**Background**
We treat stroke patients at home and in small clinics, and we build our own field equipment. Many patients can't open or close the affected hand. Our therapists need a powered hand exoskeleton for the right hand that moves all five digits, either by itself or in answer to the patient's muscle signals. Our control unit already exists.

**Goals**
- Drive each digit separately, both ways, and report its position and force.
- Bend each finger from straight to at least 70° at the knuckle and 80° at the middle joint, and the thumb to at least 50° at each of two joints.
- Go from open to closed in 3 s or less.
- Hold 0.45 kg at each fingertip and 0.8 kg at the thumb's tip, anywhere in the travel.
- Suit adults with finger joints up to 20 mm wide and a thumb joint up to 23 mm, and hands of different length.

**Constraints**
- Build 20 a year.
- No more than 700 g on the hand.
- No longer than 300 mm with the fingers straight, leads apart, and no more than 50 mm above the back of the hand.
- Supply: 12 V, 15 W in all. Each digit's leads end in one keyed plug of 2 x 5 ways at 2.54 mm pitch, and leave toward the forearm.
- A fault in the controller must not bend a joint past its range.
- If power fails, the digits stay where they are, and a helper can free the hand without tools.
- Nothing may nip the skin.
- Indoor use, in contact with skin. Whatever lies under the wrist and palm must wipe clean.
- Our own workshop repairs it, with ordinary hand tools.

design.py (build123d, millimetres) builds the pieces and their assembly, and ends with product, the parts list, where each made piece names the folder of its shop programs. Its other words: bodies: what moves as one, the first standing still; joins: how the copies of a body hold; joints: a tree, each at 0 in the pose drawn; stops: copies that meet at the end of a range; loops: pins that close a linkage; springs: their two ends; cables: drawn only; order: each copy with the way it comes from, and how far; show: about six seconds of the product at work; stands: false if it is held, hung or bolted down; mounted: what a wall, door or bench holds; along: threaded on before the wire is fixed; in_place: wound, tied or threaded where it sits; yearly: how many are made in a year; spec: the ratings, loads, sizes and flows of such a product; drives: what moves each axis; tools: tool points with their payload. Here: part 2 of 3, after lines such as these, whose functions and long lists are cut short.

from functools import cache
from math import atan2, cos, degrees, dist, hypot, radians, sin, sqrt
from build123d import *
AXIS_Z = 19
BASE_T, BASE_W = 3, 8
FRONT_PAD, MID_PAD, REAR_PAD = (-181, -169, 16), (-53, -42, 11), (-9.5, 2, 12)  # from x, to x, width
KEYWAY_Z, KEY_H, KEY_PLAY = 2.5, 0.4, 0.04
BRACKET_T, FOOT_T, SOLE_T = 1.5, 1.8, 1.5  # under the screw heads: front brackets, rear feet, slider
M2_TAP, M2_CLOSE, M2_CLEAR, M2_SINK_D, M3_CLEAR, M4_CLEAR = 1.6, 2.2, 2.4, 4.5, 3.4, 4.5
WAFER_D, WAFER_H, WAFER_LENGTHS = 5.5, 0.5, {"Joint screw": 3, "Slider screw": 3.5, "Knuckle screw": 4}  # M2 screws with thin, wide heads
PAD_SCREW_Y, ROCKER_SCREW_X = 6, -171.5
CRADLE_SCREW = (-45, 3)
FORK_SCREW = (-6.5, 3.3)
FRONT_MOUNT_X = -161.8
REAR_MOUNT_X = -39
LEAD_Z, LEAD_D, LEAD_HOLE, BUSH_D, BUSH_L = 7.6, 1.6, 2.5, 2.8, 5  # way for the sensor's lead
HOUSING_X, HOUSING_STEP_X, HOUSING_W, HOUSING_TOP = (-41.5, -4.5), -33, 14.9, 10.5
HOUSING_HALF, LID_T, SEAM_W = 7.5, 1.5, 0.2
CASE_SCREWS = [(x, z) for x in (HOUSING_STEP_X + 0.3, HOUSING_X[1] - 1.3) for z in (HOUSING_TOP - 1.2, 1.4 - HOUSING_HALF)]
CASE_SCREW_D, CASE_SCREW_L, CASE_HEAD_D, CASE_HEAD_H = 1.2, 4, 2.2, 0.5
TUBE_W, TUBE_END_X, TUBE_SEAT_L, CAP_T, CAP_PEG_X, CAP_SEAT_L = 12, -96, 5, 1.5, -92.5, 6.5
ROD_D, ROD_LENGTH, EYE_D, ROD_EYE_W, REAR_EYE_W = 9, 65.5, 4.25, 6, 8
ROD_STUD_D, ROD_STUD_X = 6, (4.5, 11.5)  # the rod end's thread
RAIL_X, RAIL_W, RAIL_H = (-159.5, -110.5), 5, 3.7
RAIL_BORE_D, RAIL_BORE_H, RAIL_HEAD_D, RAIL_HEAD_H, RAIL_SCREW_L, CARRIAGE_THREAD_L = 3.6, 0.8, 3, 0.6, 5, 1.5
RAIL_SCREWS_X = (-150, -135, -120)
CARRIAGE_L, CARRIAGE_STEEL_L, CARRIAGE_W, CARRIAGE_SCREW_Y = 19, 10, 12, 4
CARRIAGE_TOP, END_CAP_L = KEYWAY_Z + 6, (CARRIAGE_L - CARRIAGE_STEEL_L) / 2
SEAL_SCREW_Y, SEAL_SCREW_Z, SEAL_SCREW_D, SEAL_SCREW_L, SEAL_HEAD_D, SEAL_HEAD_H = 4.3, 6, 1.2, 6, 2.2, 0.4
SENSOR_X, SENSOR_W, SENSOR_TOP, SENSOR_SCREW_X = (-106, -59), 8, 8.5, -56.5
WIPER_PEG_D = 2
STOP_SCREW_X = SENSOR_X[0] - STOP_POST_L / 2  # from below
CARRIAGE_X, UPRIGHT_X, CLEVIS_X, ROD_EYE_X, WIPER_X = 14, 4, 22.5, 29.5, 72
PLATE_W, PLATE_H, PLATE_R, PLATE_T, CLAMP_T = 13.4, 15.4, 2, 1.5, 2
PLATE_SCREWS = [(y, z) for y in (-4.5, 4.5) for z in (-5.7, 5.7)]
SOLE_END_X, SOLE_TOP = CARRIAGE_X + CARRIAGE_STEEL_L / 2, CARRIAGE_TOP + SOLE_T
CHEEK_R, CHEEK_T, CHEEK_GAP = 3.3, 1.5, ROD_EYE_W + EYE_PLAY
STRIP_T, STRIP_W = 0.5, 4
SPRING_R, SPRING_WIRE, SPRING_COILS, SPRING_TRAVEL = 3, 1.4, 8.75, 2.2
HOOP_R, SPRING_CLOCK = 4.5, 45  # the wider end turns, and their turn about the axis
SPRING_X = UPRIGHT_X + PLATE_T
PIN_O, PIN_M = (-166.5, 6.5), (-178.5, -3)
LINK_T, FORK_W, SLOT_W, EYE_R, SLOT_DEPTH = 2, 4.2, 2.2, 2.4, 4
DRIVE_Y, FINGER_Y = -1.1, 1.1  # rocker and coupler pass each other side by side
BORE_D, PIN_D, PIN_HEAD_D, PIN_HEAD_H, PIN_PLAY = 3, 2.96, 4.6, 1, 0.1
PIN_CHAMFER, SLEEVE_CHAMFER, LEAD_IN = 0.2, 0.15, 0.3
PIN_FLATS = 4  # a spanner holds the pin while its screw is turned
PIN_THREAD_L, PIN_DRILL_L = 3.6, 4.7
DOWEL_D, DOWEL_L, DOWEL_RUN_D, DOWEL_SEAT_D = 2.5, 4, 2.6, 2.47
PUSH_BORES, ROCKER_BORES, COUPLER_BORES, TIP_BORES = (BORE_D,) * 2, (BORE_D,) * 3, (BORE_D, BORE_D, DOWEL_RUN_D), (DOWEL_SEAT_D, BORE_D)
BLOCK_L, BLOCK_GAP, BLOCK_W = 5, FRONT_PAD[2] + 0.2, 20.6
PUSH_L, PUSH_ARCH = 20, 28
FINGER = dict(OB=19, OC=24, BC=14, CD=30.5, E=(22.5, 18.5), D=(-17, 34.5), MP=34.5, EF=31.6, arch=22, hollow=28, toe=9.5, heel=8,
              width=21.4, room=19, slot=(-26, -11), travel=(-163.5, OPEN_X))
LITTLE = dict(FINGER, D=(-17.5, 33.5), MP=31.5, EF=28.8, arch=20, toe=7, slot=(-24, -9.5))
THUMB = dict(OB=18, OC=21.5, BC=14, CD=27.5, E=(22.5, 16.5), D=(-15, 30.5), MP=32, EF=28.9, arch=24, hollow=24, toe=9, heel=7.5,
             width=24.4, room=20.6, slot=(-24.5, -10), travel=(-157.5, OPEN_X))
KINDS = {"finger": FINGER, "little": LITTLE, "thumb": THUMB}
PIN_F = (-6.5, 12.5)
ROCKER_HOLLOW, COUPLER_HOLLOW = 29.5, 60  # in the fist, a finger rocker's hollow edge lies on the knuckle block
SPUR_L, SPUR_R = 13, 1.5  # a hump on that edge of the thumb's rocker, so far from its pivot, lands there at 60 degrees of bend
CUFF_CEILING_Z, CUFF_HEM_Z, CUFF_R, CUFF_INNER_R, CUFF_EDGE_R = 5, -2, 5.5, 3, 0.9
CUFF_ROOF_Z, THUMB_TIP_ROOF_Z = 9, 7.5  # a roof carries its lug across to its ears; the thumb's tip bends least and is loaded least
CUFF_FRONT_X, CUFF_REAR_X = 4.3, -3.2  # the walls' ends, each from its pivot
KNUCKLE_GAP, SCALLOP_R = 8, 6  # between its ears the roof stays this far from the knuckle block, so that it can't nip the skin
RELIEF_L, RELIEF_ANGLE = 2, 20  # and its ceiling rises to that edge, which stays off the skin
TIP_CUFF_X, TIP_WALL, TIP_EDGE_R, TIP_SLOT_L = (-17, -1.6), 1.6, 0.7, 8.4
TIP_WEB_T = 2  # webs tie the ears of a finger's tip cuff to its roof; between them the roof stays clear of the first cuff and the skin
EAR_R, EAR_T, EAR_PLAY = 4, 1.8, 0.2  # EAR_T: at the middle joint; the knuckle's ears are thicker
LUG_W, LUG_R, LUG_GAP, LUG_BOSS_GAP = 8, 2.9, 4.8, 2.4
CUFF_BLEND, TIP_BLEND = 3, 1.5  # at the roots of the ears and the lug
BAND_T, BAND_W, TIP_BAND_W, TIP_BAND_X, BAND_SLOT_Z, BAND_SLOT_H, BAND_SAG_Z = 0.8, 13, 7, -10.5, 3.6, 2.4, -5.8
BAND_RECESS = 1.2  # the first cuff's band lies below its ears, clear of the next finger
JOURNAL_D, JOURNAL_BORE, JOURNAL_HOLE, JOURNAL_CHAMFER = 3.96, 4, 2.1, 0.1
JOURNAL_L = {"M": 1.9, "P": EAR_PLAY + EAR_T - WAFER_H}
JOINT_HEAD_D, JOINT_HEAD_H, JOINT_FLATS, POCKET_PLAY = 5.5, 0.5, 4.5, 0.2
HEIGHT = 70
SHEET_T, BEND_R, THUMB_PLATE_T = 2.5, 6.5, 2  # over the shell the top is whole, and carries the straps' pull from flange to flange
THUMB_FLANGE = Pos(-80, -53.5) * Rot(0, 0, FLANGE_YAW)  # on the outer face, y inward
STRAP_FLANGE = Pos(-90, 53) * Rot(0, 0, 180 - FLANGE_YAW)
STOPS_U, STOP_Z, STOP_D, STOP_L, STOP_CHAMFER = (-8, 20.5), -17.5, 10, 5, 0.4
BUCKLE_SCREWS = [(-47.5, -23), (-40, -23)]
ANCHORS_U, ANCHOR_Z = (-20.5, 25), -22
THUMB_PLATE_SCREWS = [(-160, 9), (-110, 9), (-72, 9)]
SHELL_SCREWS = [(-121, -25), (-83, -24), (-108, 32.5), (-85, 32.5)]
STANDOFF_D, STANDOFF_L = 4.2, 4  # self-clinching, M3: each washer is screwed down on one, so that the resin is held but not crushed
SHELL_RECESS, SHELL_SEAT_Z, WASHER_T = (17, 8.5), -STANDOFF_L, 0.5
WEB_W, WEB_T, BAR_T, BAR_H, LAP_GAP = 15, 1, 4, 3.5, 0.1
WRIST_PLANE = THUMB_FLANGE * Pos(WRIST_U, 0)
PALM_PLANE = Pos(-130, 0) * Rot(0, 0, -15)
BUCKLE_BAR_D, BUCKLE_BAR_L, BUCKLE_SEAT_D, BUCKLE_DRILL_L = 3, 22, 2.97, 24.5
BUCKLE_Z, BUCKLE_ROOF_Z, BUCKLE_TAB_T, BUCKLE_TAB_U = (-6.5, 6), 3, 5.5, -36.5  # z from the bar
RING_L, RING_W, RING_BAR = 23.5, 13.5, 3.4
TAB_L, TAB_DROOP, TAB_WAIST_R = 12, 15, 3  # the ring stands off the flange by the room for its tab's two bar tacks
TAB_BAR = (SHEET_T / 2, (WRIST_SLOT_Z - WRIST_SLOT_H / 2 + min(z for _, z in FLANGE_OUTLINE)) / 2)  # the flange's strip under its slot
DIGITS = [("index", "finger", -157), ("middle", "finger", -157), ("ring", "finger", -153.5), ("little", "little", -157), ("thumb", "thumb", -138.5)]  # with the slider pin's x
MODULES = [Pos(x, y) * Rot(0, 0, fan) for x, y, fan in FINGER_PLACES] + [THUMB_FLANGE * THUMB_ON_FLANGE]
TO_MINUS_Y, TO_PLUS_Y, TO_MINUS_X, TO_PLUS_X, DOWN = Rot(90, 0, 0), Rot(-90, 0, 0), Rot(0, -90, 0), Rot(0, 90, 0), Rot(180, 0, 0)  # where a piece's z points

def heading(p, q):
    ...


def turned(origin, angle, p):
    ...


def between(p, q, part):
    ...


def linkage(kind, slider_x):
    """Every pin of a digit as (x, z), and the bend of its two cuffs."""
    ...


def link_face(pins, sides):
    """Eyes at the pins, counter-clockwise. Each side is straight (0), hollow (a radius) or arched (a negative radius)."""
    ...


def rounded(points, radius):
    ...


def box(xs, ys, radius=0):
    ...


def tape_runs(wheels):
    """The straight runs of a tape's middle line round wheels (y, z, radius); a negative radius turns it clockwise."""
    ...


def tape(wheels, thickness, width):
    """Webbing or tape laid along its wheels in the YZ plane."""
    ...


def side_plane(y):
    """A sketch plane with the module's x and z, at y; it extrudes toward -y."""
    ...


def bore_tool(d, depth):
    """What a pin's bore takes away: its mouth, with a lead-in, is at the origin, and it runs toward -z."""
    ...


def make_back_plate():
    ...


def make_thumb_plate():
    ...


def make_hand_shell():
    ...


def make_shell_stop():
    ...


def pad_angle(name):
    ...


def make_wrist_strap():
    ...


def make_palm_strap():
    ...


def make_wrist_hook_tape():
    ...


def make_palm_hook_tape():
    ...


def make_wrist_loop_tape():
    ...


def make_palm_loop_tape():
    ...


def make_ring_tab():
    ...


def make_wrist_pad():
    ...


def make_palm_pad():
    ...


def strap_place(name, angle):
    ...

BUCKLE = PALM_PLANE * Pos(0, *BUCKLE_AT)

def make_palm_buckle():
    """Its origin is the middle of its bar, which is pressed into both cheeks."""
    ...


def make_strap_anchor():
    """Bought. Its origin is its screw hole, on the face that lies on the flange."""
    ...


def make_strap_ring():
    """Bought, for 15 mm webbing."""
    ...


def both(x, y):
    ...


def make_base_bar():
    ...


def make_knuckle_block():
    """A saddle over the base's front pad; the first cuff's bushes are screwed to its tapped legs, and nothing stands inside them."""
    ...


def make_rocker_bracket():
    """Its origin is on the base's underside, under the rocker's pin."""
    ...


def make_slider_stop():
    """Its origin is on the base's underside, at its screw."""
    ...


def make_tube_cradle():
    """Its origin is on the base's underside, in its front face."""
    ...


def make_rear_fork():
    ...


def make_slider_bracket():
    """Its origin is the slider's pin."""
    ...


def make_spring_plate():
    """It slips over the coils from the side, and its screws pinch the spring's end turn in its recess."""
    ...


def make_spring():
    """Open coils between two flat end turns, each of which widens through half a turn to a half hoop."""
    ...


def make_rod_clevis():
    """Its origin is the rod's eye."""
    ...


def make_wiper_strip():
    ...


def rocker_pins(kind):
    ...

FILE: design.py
def coupler_pins(kind):
    return [(0, 0), (KINDS[kind]["CD"], 0), KINDS[kind]["E"]]


def web_face(pins, sides, weights, size):
    """A three-eyed link with a three-cornered window."""
    middle = [sum(w * p[i] for w, p in zip(weights, pins)) for i in (0, 1)]
    with BuildSketch() as face:
        add(link_face(pins, sides))
        add(rounded([between(middle, p, size) for p in pins], 0.7), mode=Mode.SUBTRACT)
    return face.sketch


def rocker_face(kind):
    pins = rocker_pins(kind)
    with BuildSketch() as face:
        add(web_face(pins, (ROCKER_HOLLOW, 0, ROCKER_HOLLOW), (0.26, 0.38, 0.36), 0.5))
        if kind == "thumb":
            shut, z = heading(PIN_O, linkage(kind, THUMB["travel"][0])["B"]), BASE_T + BRACKET_T + SPUR_R - PIN_O[1]
            rear, crown, front = (turned((0, 0), -shut, p) for p in ((5 - SPUR_L, 1.2), (-SPUR_L, z), (-4 - SPUR_L, 3.2)))
            runs = tape_runs([(*front, 0), (*crown, SPUR_R), (*rear, 0)])
            with BuildLine():
                Polyline(runs[0][1], front, rear, runs[1][0])
                RadiusArc(runs[1][0], runs[0][1], SPUR_R)
            make_face()
    return face.sketch


def coupler_face(kind):
    return web_face(coupler_pins(kind), (0, COUPLER_HOLLOW, KINDS[kind]["hollow"]), (0.25, 0.53, 0.22), 0.52)


def plate_link(face, pins, bores):
    with BuildPart() as link:
        extrude(face, LINK_T / 2, both=True)
        add([Pos(*pin, -LINK_T / 2) * DOWN * bore_tool(bore, LINK_T) for pin, bore in zip(pins, bores)], mode=Mode.SUBTRACT)
    return link.part


def make_finger_rocker():
    return plate_link(rocker_face("finger"), rocker_pins("finger"), ROCKER_BORES)


def make_thumb_rocker():
    return plate_link(rocker_face("thumb"), rocker_pins("thumb"), ROCKER_BORES)


def make_finger_coupler():
    return plate_link(coupler_face("finger"), coupler_pins("finger"), COUPLER_BORES)


def make_thumb_coupler():
    return plate_link(coupler_face("thumb"), coupler_pins("thumb"), COUPLER_BORES)


def arch_face(length, radius):
    return link_face([(0, 0), (length, 0)], (-radius - EYE_R, radius - EYE_R))


def arched_link(length, radius, bores, slots, tongue=0):
    """A link that arches toward -y. slots: the ranges of x that are forked; tongue: how much of its far end is thinned."""
    with BuildPart() as link:
        extrude(arch_face(length, radius), FORK_W / 2, both=True)
        for xs in slots:
            extrude(box(xs, (-20, 20)), SLOT_W / 2, both=True, mode=Mode.SUBTRACT)
        if tongue:
            for way in (1, -1):
                extrude(Pos(0, 0, way * LINK_T / 2) * box((length - tongue, length + 5), (-20, 20)), FORK_W, dir=(0, 0, way), mode=Mode.SUBTRACT)
        for x, bore, width in zip((0, length), bores, (FORK_W, LINK_T if tongue else FORK_W)):
            add(Pos(x, 0, -width / 2) * DOWN * bore_tool(bore, width), mode=Mode.SUBTRACT)
    return link.part


PUSH_SLOTS = [(-5, SLOT_DEPTH), (PUSH_L - SLOT_DEPTH - 1.5, PUSH_L + 5)]
TIP_SLOT, TIP_TONGUE = (-5, SLOT_DEPTH + 1), 5


def make_push_link():
    return arched_link(PUSH_L, PUSH_ARCH, PUSH_BORES, PUSH_SLOTS)


def make_finger_tip_link():
    return arched_link(FINGER["EF"], FINGER["arch"], TIP_BORES, [TIP_SLOT], TIP_TONGUE)


def make_little_tip_link():
    return arched_link(LITTLE["EF"], LITTLE["arch"], TIP_BORES, [TIP_SLOT], TIP_TONGUE)


def make_thumb_tip_link():
    return arched_link(THUMB["EF"], THUMB["arch"], TIP_BORES, [TIP_SLOT], TIP_TONGUE)


def sleeve_pin(grip):
    """Headed, and tapped M2 in its end: its screw seats on that end and leaves the links free."""
    end = grip + PIN_PLAY
    with BuildPart() as pin:
        Cylinder(PIN_HEAD_D / 2, PIN_HEAD_H, align=(Align.CENTER, Align.CENTER, Align.MAX))
        chamfer(pin.edges().group_by(Axis.Z)[0], PIN_CHAMFER)
        Box(PIN_HEAD_D + 1, PIN_FLATS, 3 * PIN_HEAD_H, mode=Mode.INTERSECT)
        Cylinder(PIN_D / 2, end, align=(Align.CENTER, Align.CENTER, Align.MIN))
        chamfer(pin.edges().group_by(Axis.Z)[-1], SLEEVE_CHAMFER)
        with BuildSketch(Plane.XZ):
            with BuildLine():
                Polyline((0, end), (1, end), (1, end - PIN_THREAD_L), (M2_TAP / 2, end - PIN_THREAD_L), (M2_TAP / 2, end - PIN_DRILL_L + 0.3 * M2_TAP), (0, end - PIN_DRILL_L), close=True)
            make_face()
        revolve(axis=Axis.Z, mode=Mode.SUBTRACT)
    return pin.part


def make_link_pin():
    return sleeve_pin(FORK_W)


def make_cuff_pin():
    return sleeve_pin(LUG_W)


def make_knuckle_bush():
    """Its screw clamps it to a leg of the knuckle block and leaves the cuff's ear free."""
    with BuildPart() as bush:
        Cylinder(JOURNAL_D / 2, JOURNAL_L["M"], align=(Align.CENTER, Align.CENTER, Align.MIN))
        chamfer(bush.edges().filter_by(GeomType.CIRCLE), JOURNAL_CHAMFER)
        Hole(JOURNAL_HOLE / 2)
    return bush.part


JOINT_PIN_L = TIP_WALL - JOINT_HEAD_H + JOURNAL_L["P"]


def joint_head_face(play=0):
    with BuildSketch() as face:
        Circle((JOINT_HEAD_D + play) / 2)
        Rectangle(2 * JOINT_HEAD_D, JOINT_FLATS + play, mode=Mode.INTERSECT)
    return face.sketch


def make_joint_pin():
    """Its head lies flush in the tip cuff's wall, where its flats keep it from turning; its screw seats on its end."""
    with BuildPart() as pin:
        extrude(joint_head_face(), JOINT_HEAD_H, dir=(0, 0, -1))
        Cylinder(JOURNAL_D / 2, JOINT_PIN_L, align=(Align.CENTER, Align.CENTER, Align.MIN))
        chamfer(pin.edges().group_by(Axis.Z)[-1], JOURNAL_CHAMFER)
        Hole(1)  # M2
    return pin.part


# ---------------------------------------------------------------- cuffs and bands
def channel(width, room, roof):
    """A cuff's section, in y and z."""
    with BuildSketch() as face:
        for span, top, radius, mode in ((width, roof, CUFF_R, Mode.ADD), (room, CUFF_CEILING_Z, CUFF_INNER_R, Mode.SUBTRACT)):
            with BuildSketch(mode=mode) as arch:
                add(box((-span / 2, span / 2), (-EAR_R - 1, top)))
                fillet(arch.vertices().group_by(Axis.Y)[-1], radius)
    return face.sketch


def cuff_body(width, room, roof, xs, ears, blend, edge_r, webbed=False):
    """A channel between xs with rounded edges. Its walls blend into ears, each given by the x of its two ends' centres.
    webbed: the rear ears run straight up into the roof."""
    section = channel(width, room, roof)
    with BuildSketch() as side:
        add(box(xs, (CUFF_HEM_Z, 2 * roof)))
        for x0, x1 in ears:
            with Locations(((x0 + x1) / 2, 0)):
                SlotCenterToCenter(x1 - x0, 2 * EAR_R)
        if webbed:
            ear, eave, _ = tape_runs([(0, 0, EAR_R), (xs[1], roof, 0)])[0]
            Polygon((xs[1], 0), ear, eave, align=None)
        fillet([v for v in side.vertices() if 0.01 - EAR_R < v.Y < roof - 0.01 and min(abs(v.Y - CUFF_HEM_Z), *[abs(v.X - x) for x in xs]) < 0.01], blend)
    with BuildPart() as body:
        extrude(Plane.YZ * section, 50, both=True)
        extrude(Plane.XZ * side.sketch, width, both=True, mode=Mode.INTERSECT)
        middles = [(edge, *edge @ 0.5) for edge in body.edges()]
        fillet([edge for edge, x, y, z in middles if side.wire().distance_to((x, z)) + section.wire().distance_to((y, z)) < 0.01], edge_r)
    return body.part


def cuff_lug(width, roof, xs, pin, foot, blend, gap=0):
    """Two cheeks that rise from a roof, between the x of foot, to a pin. gap: the room between them under their bosses."""
    xs, sunk = (xs[0] + CUFF_EDGE_R, xs[1] - CUFF_EDGE_R), roof - 1.5
    with BuildPart() as lug:
        with BuildSketch(Plane.YZ.offset(xs[0])):
            with BuildLine():
                for way in (1, -1):
                    side_y, crown = FINGER_Y + way * LUG_W / 2, pin[1] + 2 * LUG_R
                    shoulder = (way * min(width / 2 - CUFF_R, abs(side_y) + blend), roof - CUFF_R)
                    cove = (side_y + way * blend, shoulder[1] + sqrt((CUFF_R + blend) ** 2 - (side_y + way * blend - shoulder[0]) ** 2))
                    root = between(shoulder, cove, CUFF_R / (CUFF_R + blend))
                    Polyline((FINGER_Y, crown), (side_y, crown), (side_y, cove[1]))
                    RadiusArc((side_y, cove[1]), root, -way * blend)
                    Polyline(root, (root[0], sunk), (FINGER_Y, sunk))
            make_face()
        extrude(amount=xs[1] - xs[0])
        with BuildSketch(Plane.XZ) as side:
            runs = tape_runs([(foot[1], roof - 1, 0), (*pin, LUG_R), (foot[0], roof - 1, 0)])
            with BuildLine():
                Polyline(runs[0][1], runs[0][0], runs[1][1], runs[1][0])
                ThreePointArc(runs[0][1], turned(pin, 90, (LUG_R, 0)), runs[1][0])
            make_face()
            add(box(xs, (sunk, roof)))
            fillet([v for v in side.vertices() if abs(v.Y - roof) < 0.01 and xs[0] + 0.01 < v.X < xs[1] - 0.01], 2 / 3 * blend)
        extrude(amount=width, both=True, mode=Mode.INTERSECT)
        for room, top in ((LUG_BOSS_GAP, pin[1] + 9), (gap, pin[1] - 3.5)):
            if room:
                with BuildSketch(side_plane(FINGER_Y)):
                    add(box(xs, (roof, top)))
                extrude(amount=room / 2, both=True, mode=Mode.SUBTRACT)
        with Locations(side_plane(-LUG_W) * Pos(*pin)):
            Hole(BORE_D / 2)
    return lug.part


def cuff_width(kind):
    """Over the first cuff's ears."""
    return KINDS[kind]["width"] + 2 * (EAR_PLAY + EAR_T)


def scallop_tool(room):
    """What a first cuff leaves free round the knuckle block, and the relief of its ceiling."""
    front, half = -BLOCK_L / 2 - KNUCKLE_GAP, BLOCK_W / 2 + EAR_PLAY
    with BuildPart() as tool:
        with BuildSketch(Plane.XY.offset(-CUFF_ROOF_Z)):
            add(box((front, 2 * EAR_R), (-half, half)))
        extrude(amount=2 * CUFF_ROOF_Z + KNUCKLE_GAP)
        fillet((tool.edges().group_by(Axis.X)[0] + tool.edges().group_by(Axis.Z)[-1].filter_by(Axis.X)).filter_by_position(Axis.Z, 0, 99), SCALLOP_R)
        with BuildSketch(Plane(Pos(front - RELIEF_L, 0, CUFF_CEILING_Z) * Rot(0, -RELIEF_ANGLE, 0) * Plane.YZ.offset(-1).location)):
            add(box((-room / 2, room / 2), (-3 * CUFF_INNER_R, 0), CUFF_INNER_R))
        extrude(amount=KNUCKLE_GAP + RELIEF_L)
    return tool.part


def first_cuff(kind):
    k, width = KINDS[kind], cuff_width(kind)
    front, rear, (dx, _), slot, nest = CUFF_FRONT_X - k["MP"], CUFF_REAR_X, k["D"], k["slot"], k["width"] / 2 + EAR_PLAY
    with BuildPart() as cuff:
        add(cuff_body(width, k["room"], CUFF_ROOF_Z, (front, rear), [(-k["MP"], front), (rear, 0)], CUFF_BLEND, CUFF_EDGE_R))
        add(cuff_lug(width, CUFF_ROOF_Z, (front, rear), k["D"], (dx - k["toe"], dx + k["heel"]), CUFF_BLEND, LUG_GAP))
        add(scallop_tool(k["room"]), mode=Mode.SUBTRACT)
        extrude(box((-k["MP"] - 2 * EAR_R, front), (-nest, nest), 0.8), CUFF_ROOF_Z, both=True, mode=Mode.SUBTRACT)
        for pivot, seat in ((0, BLOCK_W / 2 + JOURNAL_L["M"]), (-k["MP"], k["width"] / 2 + JOURNAL_L["P"])):
            with Locations(*[Pos(pivot, way * width / 2) * Rot(-90 * way, 0, 0) for way in (1, -1)]):
                CounterBoreHole(JOURNAL_BORE / 2, (WAFER_D + POCKET_PLAY) / 2, width / 2 - seat + PIN_PLAY, width / 2)
        with BuildSketch():
            add([box((slot[0] - BAND_RECESS, slot[1] + BAND_RECESS), sorted((way * (width / 2 - BAND_RECESS), way * width)), 1.5) for way in (1, -1)])
        extrude(amount=CUFF_ROOF_Z, both=True, mode=Mode.SUBTRACT)
        with BuildSketch(Plane.XZ):
            with Locations((sum(slot) / 2, BAND_SLOT_Z)):
                SlotOverall(slot[1] - slot[0], BAND_SLOT_H)
        extrude(amount=width, both=True, mode=Mode.SUBTRACT)
    return cuff.part


def make_finger_cuff():
    return first_cuff("finger")


def make_little_cuff():
    return first_cuff("little")


def make_thumb_cuff():
    return first_cuff("thumb")


def tip_cuff(kind):
    width, webbed = KINDS[kind]["width"], kind != "thumb"
    room, roof = width - 2 * TIP_WALL, CUFF_ROOF_Z if webbed else THUMB_TIP_ROOF_Z
    with BuildPart() as cuff:
        add(cuff_body(width, room, roof, TIP_CUFF_X, [(TIP_CUFF_X[1], 0)], TIP_BLEND, TIP_EDGE_R, webbed))
        if webbed:
            extrude(box((TIP_CUFF_X[1], room), (TIP_WEB_T - width / 2, width / 2 - TIP_WEB_T), SCALLOP_R), 2 * roof, mode=Mode.SUBTRACT)
            section = channel(width, room, roof).wire()
            middles = [(edge, *edge @ 0.5) for edge in cuff.edges(Select.NEW)]
            fillet([edge for edge, _, y, z in middles if z < CUFF_CEILING_Z + 0.01 and section.distance_to((y, z)) < 0.01], TIP_EDGE_R)
        add(cuff_lug(width, roof, TIP_CUFF_X, PIN_F, (PIN_F[0] - 5.5, PIN_F[0] + LUG_R), TIP_BLEND))
        extrude(Plane.XZ * joint_head_face(POCKET_PLAY), width / 2 - TIP_WALL + JOINT_HEAD_H, both=True, mode=Mode.SUBTRACT)
        with BuildSketch(Plane.XZ):
            Circle(JOURNAL_BORE / 2)
            with Locations((TIP_BAND_X, BAND_SLOT_Z)):
                SlotOverall(TIP_SLOT_L, BAND_SLOT_H)
        extrude(amount=width, both=True, mode=Mode.SUBTRACT)
    return cuff.part


def make_tip_cuff():
    return tip_cuff("finger")


def make_thumb_tip_cuff():
    return tip_cuff("thumb")


def band_wheels(kind, tip=False):
    """Hook-and-loop tape through a cuff's two slots and twice round; let out, it goes round a digit and laps itself by 25 mm or more."""
    width = KINDS[kind]["width"] if tip else cuff_width(kind) - 2 * BAND_RECESS
    r, y, lap = 1.5 * BAND_T, width / 2 + BAND_T / 2, BAND_T + LAP_GAP
    z, low = BAND_SLOT_Z - 0.25, BAND_SAG_Z + 4
    return [(y - 2 * r, z, 0), (r - y, z - r, r), (4 - y, low, 4), (y - 4, low, 4), (y - r, z + lap - r, r),
            (r - y, z - r, r + lap), (4 - y, low, 4 + lap), (y - 4.5, BAND_SAG_Z - lap, 0)]


def make_cuff_band():
    return tape(band_wheels("finger"), BAND_T, BAND_W)


def make_thumb_cuff_band():
    return tape(band_wheels("thumb"), BAND_T, BAND_W)


def make_tip_band():
    return tape(band_wheels("finger", tip=True), BAND_T, TIP_BAND_W)


def make_thumb_tip_band():
    return tape(band_wheels("thumb", tip=True), BAND_T, TIP_BAND_W)


# ---------------------------------------------------------------- bought units
def make_actuator_housing():
    (x0, x1), half = HOUSING_X, HOUSING_HALF
    outline = [(x0, -half), (x1, -half), (x1, HOUSING_TOP), (HOUSING_STEP_X, HOUSING_TOP), (HOUSING_STEP_X - 1.5, half), (x0, half)]
    with BuildPart() as housing:
        with BuildSketch(Plane.XZ):
            with BuildLine():
                Polyline(*outline, close=True)
            make_face()
        extrude(amount=HOUSING_W / 2, both=True)
        chamfer(housing.edges().filter_by(Axis.X), 0.6)
        with BuildSketch(Plane.XZ):
            with Locations(*CASE_SCREWS):
                Circle(1.5)
        extrude(amount=HOUSING_W / 2, both=True)
        with BuildSketch(side_plane(LID_T - HOUSING_W / 2)):  # the lid's seam
            add(box((x0 - 1, x1 + 1), (-half - 1, HOUSING_TOP + 1)))
            with BuildLine():
                Polyline(*[(x + SEAM_W * (1 if x < x1 else -1), z + SEAM_W * (1 if z < 0 else -1)) for x, z in outline], close=True)
            make_face(mode=Mode.SUBTRACT)
        extrude(amount=SEAM_W, mode=Mode.SUBTRACT)
        with Locations(*[side_plane(-HOUSING_W / 2) * Pos(*screw) for screw in CASE_SCREWS]):
            CounterBoreHole(CASE_SCREW_D / 2, CASE_HEAD_D / 2 + 0.05, CASE_HEAD_H, CASE_HEAD_H + CASE_SCREW_L + 1)
        with BuildSketch(Plane.XY.offset(HOUSING_TOP)):  # recess for the type plate
            add(box((HOUSING_STEP_X + 2.5, x1 - 3), (-4.7, 4.7), 2))
        extrude(amount=-0.2, mode=Mode.SUBTRACT)
        with BuildSketch(Plane.XZ):
            add(box((x1, 0), (-ROD_D / 2, ROD_D / 2)))
            Circle(ROD_D / 2)
            Circle(EYE_D / 2, mode=Mode.SUBTRACT)
        extrude(amount=REAR_EYE_W / 2, both=True)
        with BuildSketch(Plane.YZ.offset(x0)):
            RectangleRounded(TUBE_W, TUBE_W, 1)
        extrude(amount=TUBE_SEAT_L, mode=Mode.SUBTRACT)
        for y in (-TUBE_W / 2 + 0.9, TUBE_W / 2):  # pegs that lock the tube
            with BuildSketch(side_plane(y)):
                with Locations((x0 + TUBE_SEAT_L / 2, 0)):
                    Circle(1.5)
            extrude(amount=0.9)
    return housing.part


def make_actuator_tube():
    with BuildPart() as tube:
        with BuildSketch(Plane.YZ.offset(TUBE_END_X)):
            RectangleRounded(TUBE_W, TUBE_W, 1)
            Rectangle(TUBE_W - 2, TUBE_W - 2, mode=Mode.SUBTRACT)
        extrude(amount=HOUSING_X[0] + TUBE_SEAT_L - TUBE_END_X)
        with Locations(*[side_plane(-TUBE_W) * Pos(x, 0) for x in (CAP_PEG_X, HOUSING_X[0] + TUBE_SEAT_L / 2)]):
            Hole(1.5)
    return tube.part


def make_actuator_cap():
    with BuildPart() as cap:
        with BuildSketch(Plane.YZ.offset(TUBE_END_X)):
            RectangleRounded(TUBE_W + 0.6, TUBE_W + 0.6, 1.3)
        extrude(amount=-CAP_T)
        chamfer(cap.edges().group_by(Axis.X)[0], 0.5)
        with BuildSketch(Plane.YZ.offset(TUBE_END_X)):
            Rectangle(TUBE_W - 2, TUBE_W - 2)
        extrude(amount=CAP_SEAT_L)
        with BuildSketch(Plane.XZ):
            with Locations((CAP_PEG_X, 0)):
                Circle(1.5)
        extrude(amount=TUBE_W / 2 - 0.1, both=True)
        with Locations(Plane.YZ):
            Hole(ROD_D / 2 + 0.05, 200)
    return cap.part


def make_actuator_rod():
    """Its origin is its eye; the square nut at its inner end keeps it from turning."""
    with BuildPart() as rod:
        with BuildSketch(Plane.YZ.offset(ROD_STUD_X[0])):
            Circle(ROD_D / 2)
        extrude(amount=ROD_LENGTH - ROD_STUD_X[0])
        with BuildSketch(Plane.YZ.offset(ROD_STUD_X[0])):
            Circle(ROD_STUD_D / 2)
        extrude(amount=ROD_LENGTH - ROD_STUD_X[0] - 3, mode=Mode.SUBTRACT)
        with BuildSketch(Plane.YZ.offset(ROD_LENGTH)):
            Rectangle(TUBE_W - 2.1, TUBE_W - 2.1)
        extrude(amount=-3)
    return rod.part


def make_actuator_rod_end():
    with BuildPart() as end:
        with BuildSketch(Plane.YZ.offset(-4)):
            Circle(ROD_D / 2)
        extrude(amount=4 + ROD_STUD_X[0])
        fillet(end.edges().group_by(Axis.X)[0], 2)
        with BuildSketch(Plane.YZ.offset(ROD_STUD_X[0])):
            Circle(ROD_STUD_D / 2)
        extrude(amount=ROD_STUD_X[1] - ROD_STUD_X[0])
        with BuildSketch():
            add([box((-5, 3.7), ys) for ys in ((ROD_EYE_W / 2, 6), (-6, -ROD_EYE_W / 2))])
        extrude(amount=ROD_D, both=True, mode=Mode.SUBTRACT)
        with Locations(side_plane(-ROD_D)):
            Hole(EYE_D / 2)
    return end.part


def rail_section(play=0):
    with BuildSketch() as face:
        add(box((-RAIL_W / 2 - play, RAIL_W / 2 + play), (KEYWAY_Z, KEYWAY_Z + RAIL_H + play)))
        with Locations((-RAIL_W / 2, KEYWAY_Z + 2.4), (RAIL_W / 2, KEYWAY_Z + 2.4)):
            Circle(0.55 - play, mode=Mode.SUBTRACT)
    return face.sketch


RAIL_SEAT_Z = KEYWAY_Z + RAIL_H - RAIL_BORE_H


def make_guide_rail():
    with BuildPart() as rail:
        with BuildSketch(Plane.YZ.offset(RAIL_X[0])):
            add(rail_section())
        extrude(amount=RAIL_X[1] - RAIL_X[0])
        with Locations(*[(x, 0, KEYWAY_Z + RAIL_H) for x in RAIL_SCREWS_X]):
            CounterBoreHole(M2_CLEAR / 2, RAIL_BORE_D / 2, RAIL_BORE_H)
    return rail.part


def low_head_screw(d, length, head_d, head_h):
    with BuildPart() as screw:
        Cylinder(head_d / 2, head_h, align=(Align.CENTER, Align.CENTER, Align.MIN))
        fillet(screw.edges().group_by(Axis.Z)[-1], 0.25)
        Cylinder(d / 2, length, align=(Align.CENTER, Align.CENTER, Align.MAX))
        chamfer(screw.edges().group_by(Axis.Z)[0], 0.12 * d)
        with BuildSketch(Plane.XY.offset(head_h)):
            Rectangle(0.85 * d, 0.2 * d)
            Rectangle(0.2 * d, 0.85 * d)
        extrude(amount=-head_h, mode=Mode.SUBTRACT)
    return screw.part


def make_rail_screw():
    """The low-head M2 screw that comes with the rail."""
    return low_head_screw(2, RAIL_SCREW_L, RAIL_HEAD_D, RAIL_HEAD_H)


def make_wafer_screw(length):
    return low_head_screw(2, length, WAFER_D, WAFER_H)


def make_actuator_case_screw():
    """Four of them hold the lid of the actuator's housing."""
    return low_head_screw(CASE_SCREW_D, CASE_SCREW_L, CASE_HEAD_D, CASE_HEAD_H)


CASE_SCREW_SEATS = [Pos(x, CASE_HEAD_H - HOUSING_W / 2, z) * TO_MINUS_Y for x, z in CASE_SCREWS]


def make_guide_seal_screw():
    """Two of them hold each end cap and its seal to the carriage."""
    return low_head_screw(SEAL_SCREW_D, SEAL_SCREW_L, SEAL_HEAD_D, SEAL_HEAD_H)


SEAL_SCREWS = [Rot(0, 0, turn) * Pos(CARRIAGE_L / 2, y, SEAL_SCREW_Z) * TO_PLUS_X for turn in (0, 180) for y in (-SEAL_SCREW_Y, SEAL_SCREW_Y)]


def make_guide_carriage():
    with BuildPart() as carriage:
        with BuildSketch(Plane.YZ):
            add(box((-CARRIAGE_W / 2, CARRIAGE_W / 2), (KEYWAY_Z + 1, CARRIAGE_TOP), 0.3))
            add(rail_section(0.04), mode=Mode.SUBTRACT)
        extrude(amount=CARRIAGE_STEEL_L / 2, both=True)
        with BuildSketch(Plane.XY.offset(CARRIAGE_TOP)):
            with Locations(*both(0, CARRIAGE_SCREW_Y)):
                Circle(1)  # M2
        extrude(amount=-CARRIAGE_THREAD_L - 0.8, mode=Mode.SUBTRACT)
        with Locations(*SEAL_SCREWS):
            Hole(SEAL_SCREW_D / 2, SEAL_SCREW_L + 1)
    return carriage.part


def make_guide_end_cap():
    with BuildPart() as cap:
        with BuildSketch(Plane.YZ.offset(CARRIAGE_STEEL_L / 2)):
            add(box((0.1 - CARRIAGE_W / 2, CARRIAGE_W / 2 - 0.1), (KEYWAY_Z + 1, CARRIAGE_TOP - 0.3), 0.8))
            add(rail_section(0.04), mode=Mode.SUBTRACT)
            with Locations((-SEAL_SCREW_Y, SEAL_SCREW_Z), (SEAL_SCREW_Y, SEAL_SCREW_Z)):
                Circle(SEAL_SCREW_D / 2 + 0.05, mode=Mode.SUBTRACT)
        extrude(amount=END_CAP_L)
    return cap.part


def make_position_sensor():
    with BuildPart() as sensor:
        with BuildSketch(Plane.YZ.offset(SENSOR_X[0])):
            add(box((-SENSOR_W / 2, SENSOR_W / 2), (BASE_T, SENSOR_TOP), 0.4))
        extrude(amount=SENSOR_X[1] - SENSOR_X[0])
        with BuildSketch(Plane.YZ.offset(SENSOR_X[0] + 1)):
            add([box((-2.5, 2.5), (BASE_T + 2, SENSOR_TOP - 1)), box((-1, 1), (BASE_T + 2, SENSOR_TOP))])
        extrude(amount=SENSOR_X[1] - SENSOR_X[0] - 2, mode=Mode.SUBTRACT)
        with BuildSketch(Plane.XY.offset(BASE_T)):
            add(box((SENSOR_X[1] - 2, SENSOR_SCREW_X + 2), (-2.2, 2.2), 1))
            with Locations((SENSOR_SCREW_X, 0)):
                Circle(M2_CLEAR / 2, mode=Mode.SUBTRACT)
        extrude(amount=FOOT_T)
    return sensor.part

def make_sensor_wiper():
    with BuildPart() as wiper:
        with BuildSketch(Plane.YZ.offset(-3.5)):
            add([box((-2.45, 2.45), (BASE_T + 2.05, SENSOR_TOP - 1.05)), box((-0.95, 0.95), (BASE_T + 3, SOLE_TOP))])
        extrude(amount=3)
        with BuildSketch(Plane.YZ):
            add(box((-3, 3), (SENSOR_TOP + 0.1, SOLE_TOP)))
        extrude(amount=3.5, both=True)
        with BuildSketch(Plane.XY.offset(SOLE_TOP)):  # lips beside the strip
            add([box((-3.5, 3.5), sorted((way * (STRIP_W / 2 + 0.05), way * 3))) for way in (1, -1)])
        extrude(amount=STRIP_T)
        with BuildSketch(Plane.XY.offset(SOLE_TOP)):
            Circle(WIPER_PEG_D / 2)
        extrude(amount=1.2)
    return wiper.part


def make_lead_bush():
    """Grips the sensor's lead and keeps it off the edges of its holes."""
    with BuildPart() as bush:
        with BuildSketch(Plane.YZ):
            Circle(BUSH_D / 2)
            Circle(LEAD_D / 2, mode=Mode.SUBTRACT)
        extrude(amount=BUSH_L / 2, both=True)
    return bush.part


PLUG_L, PLUG_W, PLUG_H, PLUG_PITCH = 14, 13, 5.4, 2.54


def make_plug():
    """Keyed socket housing, 2 x 5 ways at 2.54 mm; the leads enter at x = 0."""
    with BuildPart() as plug:
        Box(PLUG_L, PLUG_W, PLUG_H, align=(Align.MIN, Align.CENTER, Align.MIN))
        with Locations((PLUG_L / 2, 0, PLUG_H)):
            Box(PLUG_L / 2, 3.5, 1, align=(Align.MIN, Align.CENTER, Align.MIN))
        with BuildSketch(Plane.YZ.offset(PLUG_L)):
            with Locations((0, PLUG_H / 2)):
                with GridLocations(PLUG_PITCH, PLUG_PITCH, 5, 2):
                    Rectangle(1, 1)
        extrude(amount=-6, mode=Mode.SUBTRACT)
    return plug.part


# ---------------------------------------------------------------- standard parts
@cache
def make_pan_screw(d, length):
    """ISO 7045."""
    head_d, head_h = {2: (4, 1.6), 4: (8, 3.1)}[d]
    with BuildPart() as screw:
        with BuildSketch(Plane.XZ):
            with BuildLine():
                Polyline((0.3 * head_d, head_h), (0, head_h), (0, -length), (0.38 * d, -length), (d / 2, 0.12 * d - length), (d / 2, 0), (head_d / 2, 0), (head_d / 2, 0.42 * head_h))
                TangentArc((head_d / 2, 0.42 * head_h), (0.3 * head_d, head_h), tangent=(0, 1))
            make_face()
        revolve(axis=Axis.Z)
        with BuildSketch(Plane.XY.offset(head_h)):
            Rectangle(d, d / 4)
            Rectangle(d / 4, d)
        extrude(amount=-0.6 * head_h, mode=Mode.SUBTRACT)
    return screw.part


def make_button_screw(d, length):
    """ISO 7380."""
    head_d, head_h, key = {3: (5.7, 1.65, 2), 4: (7.6, 2.2, 2.5)}[d]
    with BuildPart() as screw:
        with BuildSketch(Plane.XZ):
            with BuildLine():
                Polyline((0.2 * head_d, head_h), (0, head_h), (0, -length), (0.38 * d, -length), (d / 2, 0.12 * d - length), (d / 2, 0), (head_d / 2, 0), (head_d / 2, 0.35))
                RadiusArc((head_d / 2, 0.35), (0.2 * head_d, head_h), -0.55 * head_d)
            make_face()
        revolve(axis=Axis.Z)
        with BuildSketch(Plane.XY.offset(head_h)):
            RegularPolygon(key / 2, 6, major_radius=False)
        extrude(amount=-0.6 * head_h, mode=Mode.SUBTRACT)
    return screw.part


def make_slider_stop_screw():
    """ISO 10642 M2x6; its origin is in its head's top."""
    with BuildPart() as screw:
        with BuildSketch(Plane.XZ):
            with BuildLine():
                Polyline((0, 0), (0, -6), (0.8, -6), (1, -5.8), (1, 1 - M2_SINK_D / 2), (M2_SINK_D / 2, 0), close=True)
            make_face()
        revolve(axis=Axis.Z)
        with BuildSketch():
            RegularPolygon(0.65, 6, major_radius=False)
        extrude(amount=-0.8, mode=Mode.SUBTRACT)
    return screw.part


@cache
def make_nut(d, flats, height):
    with BuildPart() as nut:
        with BuildSketch():
            RegularPolygon(flats / 2, 6, major_radius=False)
            Circle(d / 2, mode=Mode.SUBTRACT)
        extrude(amount=height)
    return nut.part


def make_shell_washer():
    """ISO 7089 M3."""
    with BuildPart() as washer:
        Cylinder(3.5, WASHER_T, align=(Align.CENTER, Align.CENTER, Align.MIN))
        Hole(1.6)
    return washer.part


def make_shell_standoff():
    with BuildPart() as standoff:
        Cylinder(STANDOFF_D / 2, STANDOFF_L, align=(Align.CENTER, Align.CENTER, Align.MIN))
        Hole(1.5)  # M3
    return standoff.part


@cache
def make_dowel(d, length):
    """ISO 2338."""
    with BuildPart() as dowel:
        Cylinder(d / 2, length, align=(Align.CENTER, Align.CENTER, Align.MIN))
        chamfer(dowel.edges().filter_by(GeomType.CIRCLE), d / 10)
    return dowel.part


# ---------------------------------------------------------------- places
HAND = Pos(0, 0, HEIGHT)


class Digit:
    """The places of one module's pieces."""

    def __init__(self, number, module):
        self.n, (self.name, self.kind, self.x) = number, DIGITS[number - 1]
        self.base, self.pins = HAND * module, linkage(self.kind, self.x)
        self.slider = self.base * Pos(self.x, 0, AXIS_Z)
        self.carriage = self.base * Pos(self.x + CARRIAGE_X, 0, 0)
        self.actuator = self.base * Pos(0, 0, AXIS_Z)
        self.rod = self.slider * Pos(ROD_EYE_X, 0, 0)
        self.cuff = self.at("M") * Rot(0, -self.pins["knuckle"], 0)
        self.band = self.cuff * Pos(sum(KINDS[self.kind]["slot"]) / 2, 0)
        self.tip = self.at("P") * Rot(0, -self.pins["tip"], 0)

    def at(self, pin, y=0):
        return self.base * Pos(self.pins[pin][0], y, self.pins[pin][1])

    def link(self, first, second, y):
        return self.at(first, y) * Rot(0, -heading(self.pins[first], self.pins[second]), 0) * TO_MINUS_Y

    def on_base(self, points, z):
        return [self.base * Pos(x, y, z) for x, y in points]

    def sleeves(self, long):
        """Where each sleeve pin's head bears; the shanks point to the thumb side."""
        if long:
            return [self.at(pin, FINGER_Y + LUG_W / 2) * TO_MINUS_Y for pin in "DF"]
        return [self.at(pin, (0 if pin == "C" else DRIVE_Y) + FORK_W / 2) * TO_MINUS_Y for pin in "OABC"]

    def journals(self, pin, out=0):
        """The knuckle's (M) or middle joint's (P) two sides, so far out from the piece that lies between the ears; z points outward."""
        body, half = (self.at("M"), BLOCK_W / 2) if pin == "M" else (self.tip, KINDS[self.kind]["width"] / 2)
        return [body * Pos(0, way * (half + out)) * Rot(-90 * way, 0, 0) for way in (-1, 1)]

    def clevis(self, way):
        """The outer face of a cheek: the screw's (1) or the nut's (-1). The thumb's screw goes in from the back of the hand."""
        side = way if self.kind == "thumb" else -way
        return self.rod * Pos(0, side * (CHEEK_GAP / 2 + CHEEK_T)) * Rot(-90 * side, 0, 0)

    def way(self, *vector):
        return [round(v, 5) for v in (self.base * Pos(*vector)).position - self.base.position]


digits = [Digit(n + 1, module) for n, module in enumerate(MODULES)]
fingers, little, thumb = digits[:4], digits[3], digits[4]
BRACKET_TOP, FOOT_TOP = BASE_T + BRACKET_T, BASE_T + FOOT_T
PLUGS = [Pos(125, y, 0) for y in (-26, -9, 8, 25, -43)]

if __name__ == "__main__":
    screw_3, screw_4, screw_5, screw_6, screw_8 = (make_pan_screw(2, length) for length in (3, 4, 5, 6, 8))
    m2_nut, m4_nut = make_nut(2, 4, 1.6), make_nut(4, 7, 3.2)
    flange, strap_flange = HAND * THUMB_FLANGE, HAND * STRAP_FLANGE

    def copies(piece, places):
        return [place * piece for place in places]

    assembly = Compound(children=[
        HAND * make_back_plate(),  # Back plate-1
        thumb.base * make_thumb_plate(),  # Thumb plate-1
        *copies(screw_4, thumb.on_base(THUMB_PLATE_SCREWS, 0)),  # Thumb plate screw
        *copies(make_shell_standoff(), [HAND * Pos(x, y) * DOWN for x, y in SHELL_SCREWS]),  # Shell standoff
        HAND * make_hand_shell(),  # Hand shell-1
        *copies(make_shell_washer(), [HAND * Pos(x, y, SHELL_SEAT_Z) * DOWN for x, y in SHELL_SCREWS]),  # Shell washer
        *copies(make_button_screw(3, 4), [HAND * Pos(x, y, SHELL_SEAT_Z - WASHER_T) * DOWN for x, y in SHELL_SCREWS]),  # Shell screw
        *copies(make_shell_stop(), [flange * Pos(u, SHEET_T, STOP_Z) * TO_PLUS_Y for u in STOPS_U]),  # Shell stop
        *copies(make_pan_screw(4, 6), [flange * Pos(u, 0, STOP_Z) * TO_MINUS_Y for u in STOPS_U]),  # Stop screw
        *copies(make_strap_anchor(), [strap_flange * Pos(u, 0, ANCHOR_Z) for u in ANCHORS_U]),  # Strap anchor
        *copies(make_pan_screw(4, 10), [strap_flange * Pos(u, -BAR_T, ANCHOR_Z) * TO_MINUS_Y for u in ANCHORS_U]),  # Anchor screw
        *copies(m4_nut, [strap_flange * Pos(u, SHEET_T, ANCHOR_Z) * TO_PLUS_Y for u in ANCHORS_U]),  # Anchor nut
        HAND * BUCKLE * make_palm_buckle(),  # Palm buckle-1
        HAND * BUCKLE * Pos(-BUCKLE_BAR_L / 2, 0) * TO_PLUS_X * make_dowel(BUCKLE_BAR_D, BUCKLE_BAR_L),  # Buckle bar-1
        *copies(make_button_screw(3, 8), [flange * Pos(u, SHEET_T + BUCKLE_TAB_T, z) * TO_PLUS_Y for u, z in BUCKLE_SCREWS]),  # Buckle screw
        HAND * WRIST_PLANE * make_ring_tab(),  # Ring tab-1
        HAND * WRIST_PLANE * Pos(0, *TAB_BAR) * Rot(-TAB_DROOP, 0, 0) * Pos(0, TAB_L + (RING_W - RING_BAR) / 2) * make_strap_ring(),  # Strap ring-1
        HAND * WRIST_PLANE * make_wrist_strap(),  # Wrist strap-1
        HAND * WRIST_PLANE * make_wrist_hook_tape(),  # Wrist hook tape-1
        HAND * WRIST_PLANE * make_wrist_loop_tape(),  # Wrist loop tape-1
        HAND * WRIST_PLANE * strap_place("wrist", pad_angle("wrist")) * make_wrist_pad(),  # Wrist pad-1
        HAND * PALM_PLANE * make_palm_strap(),  # Palm strap-1
        HAND * PALM_PLANE * make_palm_hook_tape(),  # Palm hook tape-1
        HAND * PALM_PLANE * make_palm_loop_tape(),  # Palm loop tape-1
        HAND * PALM_PLANE * strap_place("palm", pad_angle("palm")) * make_palm_pad(),  # Palm pad-1
        *copies(make_base_bar(), [d.base for d in digits]),  # Base bar
        *copies(screw_5, [d.base * Pos(FRONT_MOUNT_X, 0, KEYWAY_Z) for d in digits]),  # Front mount screw
        *copies(screw_5, [d.base * Pos(REAR_MOUNT_X, 0, -SHEET_T) * DOWN for d in fingers]),  # Rear mount screw
        thumb.base * Pos(REAR_MOUNT_X, 0, -THUMB_PLATE_T - SHEET_T) * DOWN * screw_8,  # Thumb mount screw-1
        *copies(make_knuckle_block(), [d.base * Pos(PIN_M[0], 0) for d in digits]),  # Knuckle block
        *copies(screw_4, [p for d in digits for p in d.on_base(both(PIN_M[0], PAD_SCREW_Y), BRACKET_TOP)]),  # Block screw
        *copies(make_knuckle_bush(), [p for d in digits for p in d.journals("M")]),  # Knuckle bush
        *copies(make_wafer_screw(WAFER_LENGTHS["Knuckle screw"]), [p for d in digits for p in d.journals("M", JOURNAL_L["M"])]),  # Knuckle screw
        *copies(make_rocker_bracket(), [d.base * Pos(PIN_O[0], 0) for d in digits]),  # Rocker bracket
        *copies(screw_4, [p for d in digits for p in d.on_base(both(ROCKER_SCREW_X, PAD_SCREW_Y), BRACKET_TOP)]),  # Bracket screw
        *copies(make_tube_cradle(), [d.base * Pos(MID_PAD[0], 0) for d in digits]),  # Tube cradle
        *copies(screw_4, [p for d in digits for p in d.on_base(both(*CRADLE_SCREW), FOOT_TOP)]),  # Cradle screw
        *copies(make_rear_fork(), [d.base for d in digits]),  # Rear fork
        *copies(screw_4, [p for d in digits for p in d.on_base(both(*FORK_SCREW), FOOT_TOP)]),  # Fork screw
        *copies(make_lead_bush(), [p for d in digits for p in d.on_base([(MID_PAD[0] + BUSH_L / 2 - 0.5, 0), (0, 0)], LEAD_Z)]),  # Lead bush
        *copies(make_actuator_housing(), [d.actuator for d in digits]),  # Actuator housing
        *copies(make_actuator_case_screw(), [d.actuator * seat for d in digits for seat in CASE_SCREW_SEATS]),  # Actuator case screw
        *copies(make_actuator_tube(), [d.actuator for d in digits]),  # Actuator tube
        *copies(make_actuator_cap(), [d.actuator for d in digits]),  # Actuator cap
        *copies(make_actuator_rod(), [d.rod for d in digits]),  # Actuator rod
        *copies(make_actuator_rod_end(), [d.rod for d in digits]),  # Actuator rod end
        *copies(make_button_screw(4, 14), [d.actuator * Pos(0, -REAR_PAD[2] / 2) * TO_MINUS_Y for d in digits]),  # Eye screw
        *copies(make_guide_rail(), [d.base for d in digits]),  # Guide rail
        *copies(make_rail_screw(), [p for d in digits for p in d.on_base([(x, 0) for x in RAIL_SCREWS_X], RAIL_SEAT_Z)]),  # Rail screw
        *copies(make_guide_carriage(), [d.carriage for d in digits]),  # Guide carriage
        *copies(make_guide_end_cap(), [d.carriage * Rot(0, 0, turn) for d in digits for turn in (0, 180)]),  # Guide end cap
        *copies(make_guide_seal_screw(), [d.carriage * place for d in digits for place in SEAL_SCREWS]),  # Guide seal screw
        *copies(make_position_sensor(), [d.base for d in digits]),  # Position sensor
        *copies(screw_4, [d.base * Pos(SENSOR_SCREW_X, 0, FOOT_TOP) for d in digits]),  # Sensor screw
        *copies(make_slider_stop(), [d.base * Pos(STOP_SCREW_X, 0) for d in digits]),  # Slider stop
        *copies(make_slider_stop_screw(), [d.base * Pos(STOP_SCREW_X, 0) * DOWN for d in digits]),  # Slider stop screw
        *copies(make_sensor_wiper(), [d.base * Pos(d.x + WIPER_X, 0) for d in digits]),  # Sensor wiper
        *copies(make_slider_bracket(), [d.slider for d in digits]),  # Slider bracket
        *copies(make_wiper_strip(), [d.carriage * Pos(0, 0, SOLE_TOP) for d in digits]),  # Wiper strip
        *copies(make_wafer_screw(WAFER_LENGTHS["Slider screw"]), [d.carriage * Pos(x, y, SOLE_TOP + STRIP_T) for d in digits for x, y in both(0, CARRIAGE_SCREW_Y)]),  # Slider screw
        *copies(make_spring_plate(), [d.slider * Pos(x, 0) * Rot(0, turn, 0) * Plane.YZ.location for d in digits for x, turn in ((SPRING_X, 0), (CLEVIS_X, 180))]),  # Spring plate
        *copies(make_spring(), [d.slider * Pos(SPRING_X, 0) * TO_PLUS_X * Rot(0, 0, -SPRING_CLOCK) for d in digits]),  # Spring
        *copies(screw_6, [d.slider * Pos(UPRIGHT_X, y, z) * TO_MINUS_X for d in digits for y, z in PLATE_SCREWS]),  # Front plate screw
        *copies(m2_nut, [d.slider * Pos(SPRING_X + CLAMP_T, y, z) * Plane.YZ.location for d in digits for y, z in PLATE_SCREWS]),  # Front plate nut
        *copies(screw_6, [d.slider * Pos(CLEVIS_X + PLATE_T, y, z) * TO_PLUS_X for d in digits for y, z in PLATE_SCREWS]),  # Rear plate screw
        *copies(m2_nut, [d.slider * Pos(CLEVIS_X - CLAMP_T, y, z) * Rot(0, 0, 180) * Plane.YZ.location for d in digits for y, z in PLATE_SCREWS]),  # Rear plate nut
        *copies(make_rod_clevis(), [d.rod for d in digits]),  # Rod clevis
        *copies(make_pan_screw(4, 12), [d.clevis(1) for d in digits]),  # Clevis screw
        *copies(m4_nut, [d.clevis(-1) * Rot(0, 0, 30) for d in digits]),  # Clevis nut
        *copies(make_push_link(), [d.link("A", "B", DRIVE_Y) for d in digits]),  # Push link
        *copies(make_finger_rocker(), [d.link("O", "B", DRIVE_Y) for d in fingers]),  # Finger rocker
        thumb.link("O", "B", DRIVE_Y) * make_thumb_rocker(),  # Thumb rocker-1
        *copies(make_finger_coupler(), [d.link("C", "D", FINGER_Y) for d in fingers]),  # Finger coupler
        thumb.link("C", "D", FINGER_Y) * make_thumb_coupler(),  # Thumb coupler-1
        *copies(make_finger_tip_link(), [d.link("E", "F", FINGER_Y) for d in digits[:3]]),  # Finger tip link
        little.link("E", "F", FINGER_Y) * make_little_tip_link(),  # Little tip link-1
        thumb.link("E", "F", FINGER_Y) * make_thumb_tip_link(),  # Thumb tip link-1
        *copies(make_link_pin(), [p for d in digits for p in d.sleeves(False)]),  # Link pin
        *copies(screw_3, [p * Pos(0, 0, FORK_W + PIN_PLAY) for d in digits for p in d.sleeves(False)]),  # Link pin screw
        *copies(make_cuff_pin(), [p for d in digits for p in d.sleeves(True)]),  # Cuff pin
        *copies(screw_3, [p * Pos(0, 0, LUG_W + PIN_PLAY) for d in digits for p in d.sleeves(True)]),  # Cuff pin screw
        *copies(make_dowel(DOWEL_D, DOWEL_L), [d.at("E", FINGER_Y + DOWEL_L / 2) * TO_MINUS_Y for d in digits]),  # Link dowel
        *copies(make_joint_pin(), [p for d in digits for p in d.journals("P", JOURNAL_L["P"] - JOINT_PIN_L)]),  # Joint pin
        *copies(make_wafer_screw(WAFER_LENGTHS["Joint screw"]), [p for d in digits for p in d.journals("P", JOURNAL_L["P"])]),  # Joint screw
        *copies(make_finger_cuff(), [d.cuff for d in digits[:3]]),  # Finger cuff
        little.cuff * make_little_cuff(),  # Little cuff-1
        thumb.cuff * make_thumb_cuff(),  # Thumb cuff-1
        *copies(make_tip_cuff(), [d.tip for d in fingers]),  # Tip cuff
        thumb.tip * make_thumb_tip_cuff(),  # Thumb tip cuff-1
        *copies(make_cuff_band(), [d.band for d in fingers]),  # Cuff band
        thumb.band * make_thumb_cuff_band(),  # Thumb cuff band-1
        *copies(make_tip_band(), [d.tip * Pos(TIP_BAND_X, 0) for d in fingers]),  # Tip band
        thumb.tip * Pos(TIP_BAND_X, 0) * make_thumb_tip_band(),  # Thumb tip band-1
        *copies(make_plug(), PLUGS),  # Plug
    ])


# ---------------------------------------------------------------- the product
def where(place, *point):
    return [round(v, 4) for v in (place * Pos(*(point or (0, 0, 0)))).position]


def toward(place, *vector):
    return [round(a - b, 4) for a, b in zip(where(place, *vector), where(place))]


def own(d, piece, count=1):
    """A digit's copies of a piece."""
    if piece in ("rocker", "coupler", "tip link", "cuff"):
        shared = d.kind == "finger" or d.kind == "little" and piece in ("rocker", "coupler")
        return [f"Finger {piece}-{d.n}" if shared else f"{d.kind.title()} {piece}-1"]
    if piece in ("Tip cuff", "Cuff band", "Tip band") and d is thumb:
        return [f"Thumb {piece.lower()}-1"]
    return [f"{piece}-{(d.n - 1) * count + k + 1}" for k in range(count)]


def one(d, piece, k=0, count=1):
    return own(d, piece, count)[k]


def sleeve(d, pin):
    """A sleeve pin and its screw."""
    name, pins = ("Cuff pin", "DF") if pin in "DF" else ("Link pin", "OABC")
    return [one(d, piece, pins.index(pin), len(pins)) for piece in (name, name + " screw")]


def carriage_of(d):
    return [*own(d, "Guide carriage"), *own(d, "Guide end cap", 2), *own(d, "Guide seal screw", 4)]


def digit_bodies(d):
    plates = own(d, "Spring plate", 2)
    parts = {
        "rod": [*own(d, "Actuator rod"), *own(d, "Actuator rod end"), *own(d, "Rod clevis"), *own(d, "Clevis screw"), *own(d, "Clevis nut"),
                plates[1], *own(d, "Rear plate screw", 4), *own(d, "Rear plate nut", 4), *own(d, "Spring")],
        "slider": [*own(d, "Slider bracket"), *carriage_of(d), *own(d, "Wiper strip"), *own(d, "Sensor wiper"),
                   *own(d, "Slider screw", 2), plates[0], *own(d, "Front plate screw", 4), *own(d, "Front plate nut", 4)],
        "push link": [*own(d, "Push link"), *sleeve(d, "A"), *sleeve(d, "B")],
        "rocker": own(d, "rocker"),
        "coupler": [*own(d, "coupler"), *sleeve(d, "C")],
        "cuff": [*own(d, "cuff"), *own(d, "Cuff band"), *sleeve(d, "D")],
        "tip link": [*own(d, "tip link"), *own(d, "Link dowel")],
        "tip": [*own(d, "Tip cuff"), *own(d, "Tip band"), *sleeve(d, "F"), *own(d, "Joint pin", 2), *own(d, "Joint screw", 2)],
    }
    return {f"{d.name} {part}": copies for part, copies in parts.items()}


def digit_joints(d):
    front, rear = KINDS[d.kind]["travel"]

    def angles(x):
        p = linkage(d.kind, x)
        push, rocker, coupler, link = (heading(p[a], p[b]) % 360 for a, b in ("AB", "OB", "CD", "EF"))
        return dict(push=push, rocker=rocker, knuckle=p["knuckle"], coupler=coupler - p["knuckle"], middle=p["tip"] - p["knuckle"], link=link - coupler)

    def hinge(name, on, moves, pin, y, key):
        swing = [angles(front + (rear - front) * k / 20)[key] - angles(d.x)[key] for k in range(21)]
        return {"name": f"{d.name} {name}", "type": "hinge", "on": on if on == "frame" else f"{d.name} {on}", "moves": f"{d.name} {moves}",
                "at": where(d.at(pin, y)), "axis": d.way(0, -1, 0), "range": [round(min(*swing, 0) - 0.3, 1), round(max(*swing, 0) + 0.3, 1)]}

    return [
        {"name": f"{d.name} drive", "type": "slide", "on": "frame", "moves": f"{d.name} rod", "at": where(d.actuator, TUBE_END_X, 0, 0), "axis": d.way(-1, 0, 0),
         "range": [round(d.x - rear, 2), round(d.x - front, 2)], "after": {f"{d.name} spring": 0}},
        {"name": f"{d.name} spring", "type": "slide", "on": f"{d.name} rod", "moves": f"{d.name} slider", "at": where(d.slider, SPRING_X, 0, 0), "axis": d.way(-1, 0, 0),
         "range": [-SPRING_TRAVEL, SPRING_TRAVEL]},
        hinge("push pin", "slider", "push link", "A", DRIVE_Y, "push"),
        hinge("rocker pin", "frame", "rocker", "O", DRIVE_Y, "rocker"),
        hinge("knuckle", "frame", "cuff", "M", 0, "knuckle"),
        hinge("coupler pin", "cuff", "coupler", "D", FINGER_Y, "coupler"),
        hinge("middle joint", "cuff", "tip", "P", 0, "middle"),
        hinge("tip link pin", "coupler", "tip link", "E", FINGER_Y, "link"),
    ]


def digit_stops(d):
    """Both lie on the digit's side of the spring, metal on metal, so that neither the drive nor a push from outside bends it further."""
    front, rear = KINDS[d.kind]["travel"]
    opened, closed = [one(d, "Slider bracket"), one(d, "Slider stop")], [one(d, "rocker"), one(d, "Knuckle block")]
    return [{"joint": f"{d.name} drive", "at": round(d.x - x, 2), "between": pair} for x, pair in ((rear, opened), (front, closed))]


def digit_loops(d):
    return [{"between": [f"{d.name} {a}", f"{d.name} {b}"], "at": where(d.at(pin, y)), "axis": d.way(0, -1, 0)}
            for a, b, pin, y in (("push link", "rocker", "B", DRIVE_Y), ("rocker", "coupler", "C", 0), ("tip link", "tip", "F", FINGER_Y))]


def digit_joins(d):
    return [[one(d, "Link dowel"), one(d, "tip link"), "press"],
            *[[bush, one(d, post), "press"] for bush, post in zip(own(d, "Lead bush", 2), ("Tube cradle", "Rear fork"))],
            [one(d, "Cuff band"), one(d, "cuff"), "tie"], [one(d, "Tip band"), one(d, "Tip cuff"), "tie"]]  # bands close by hook and loop
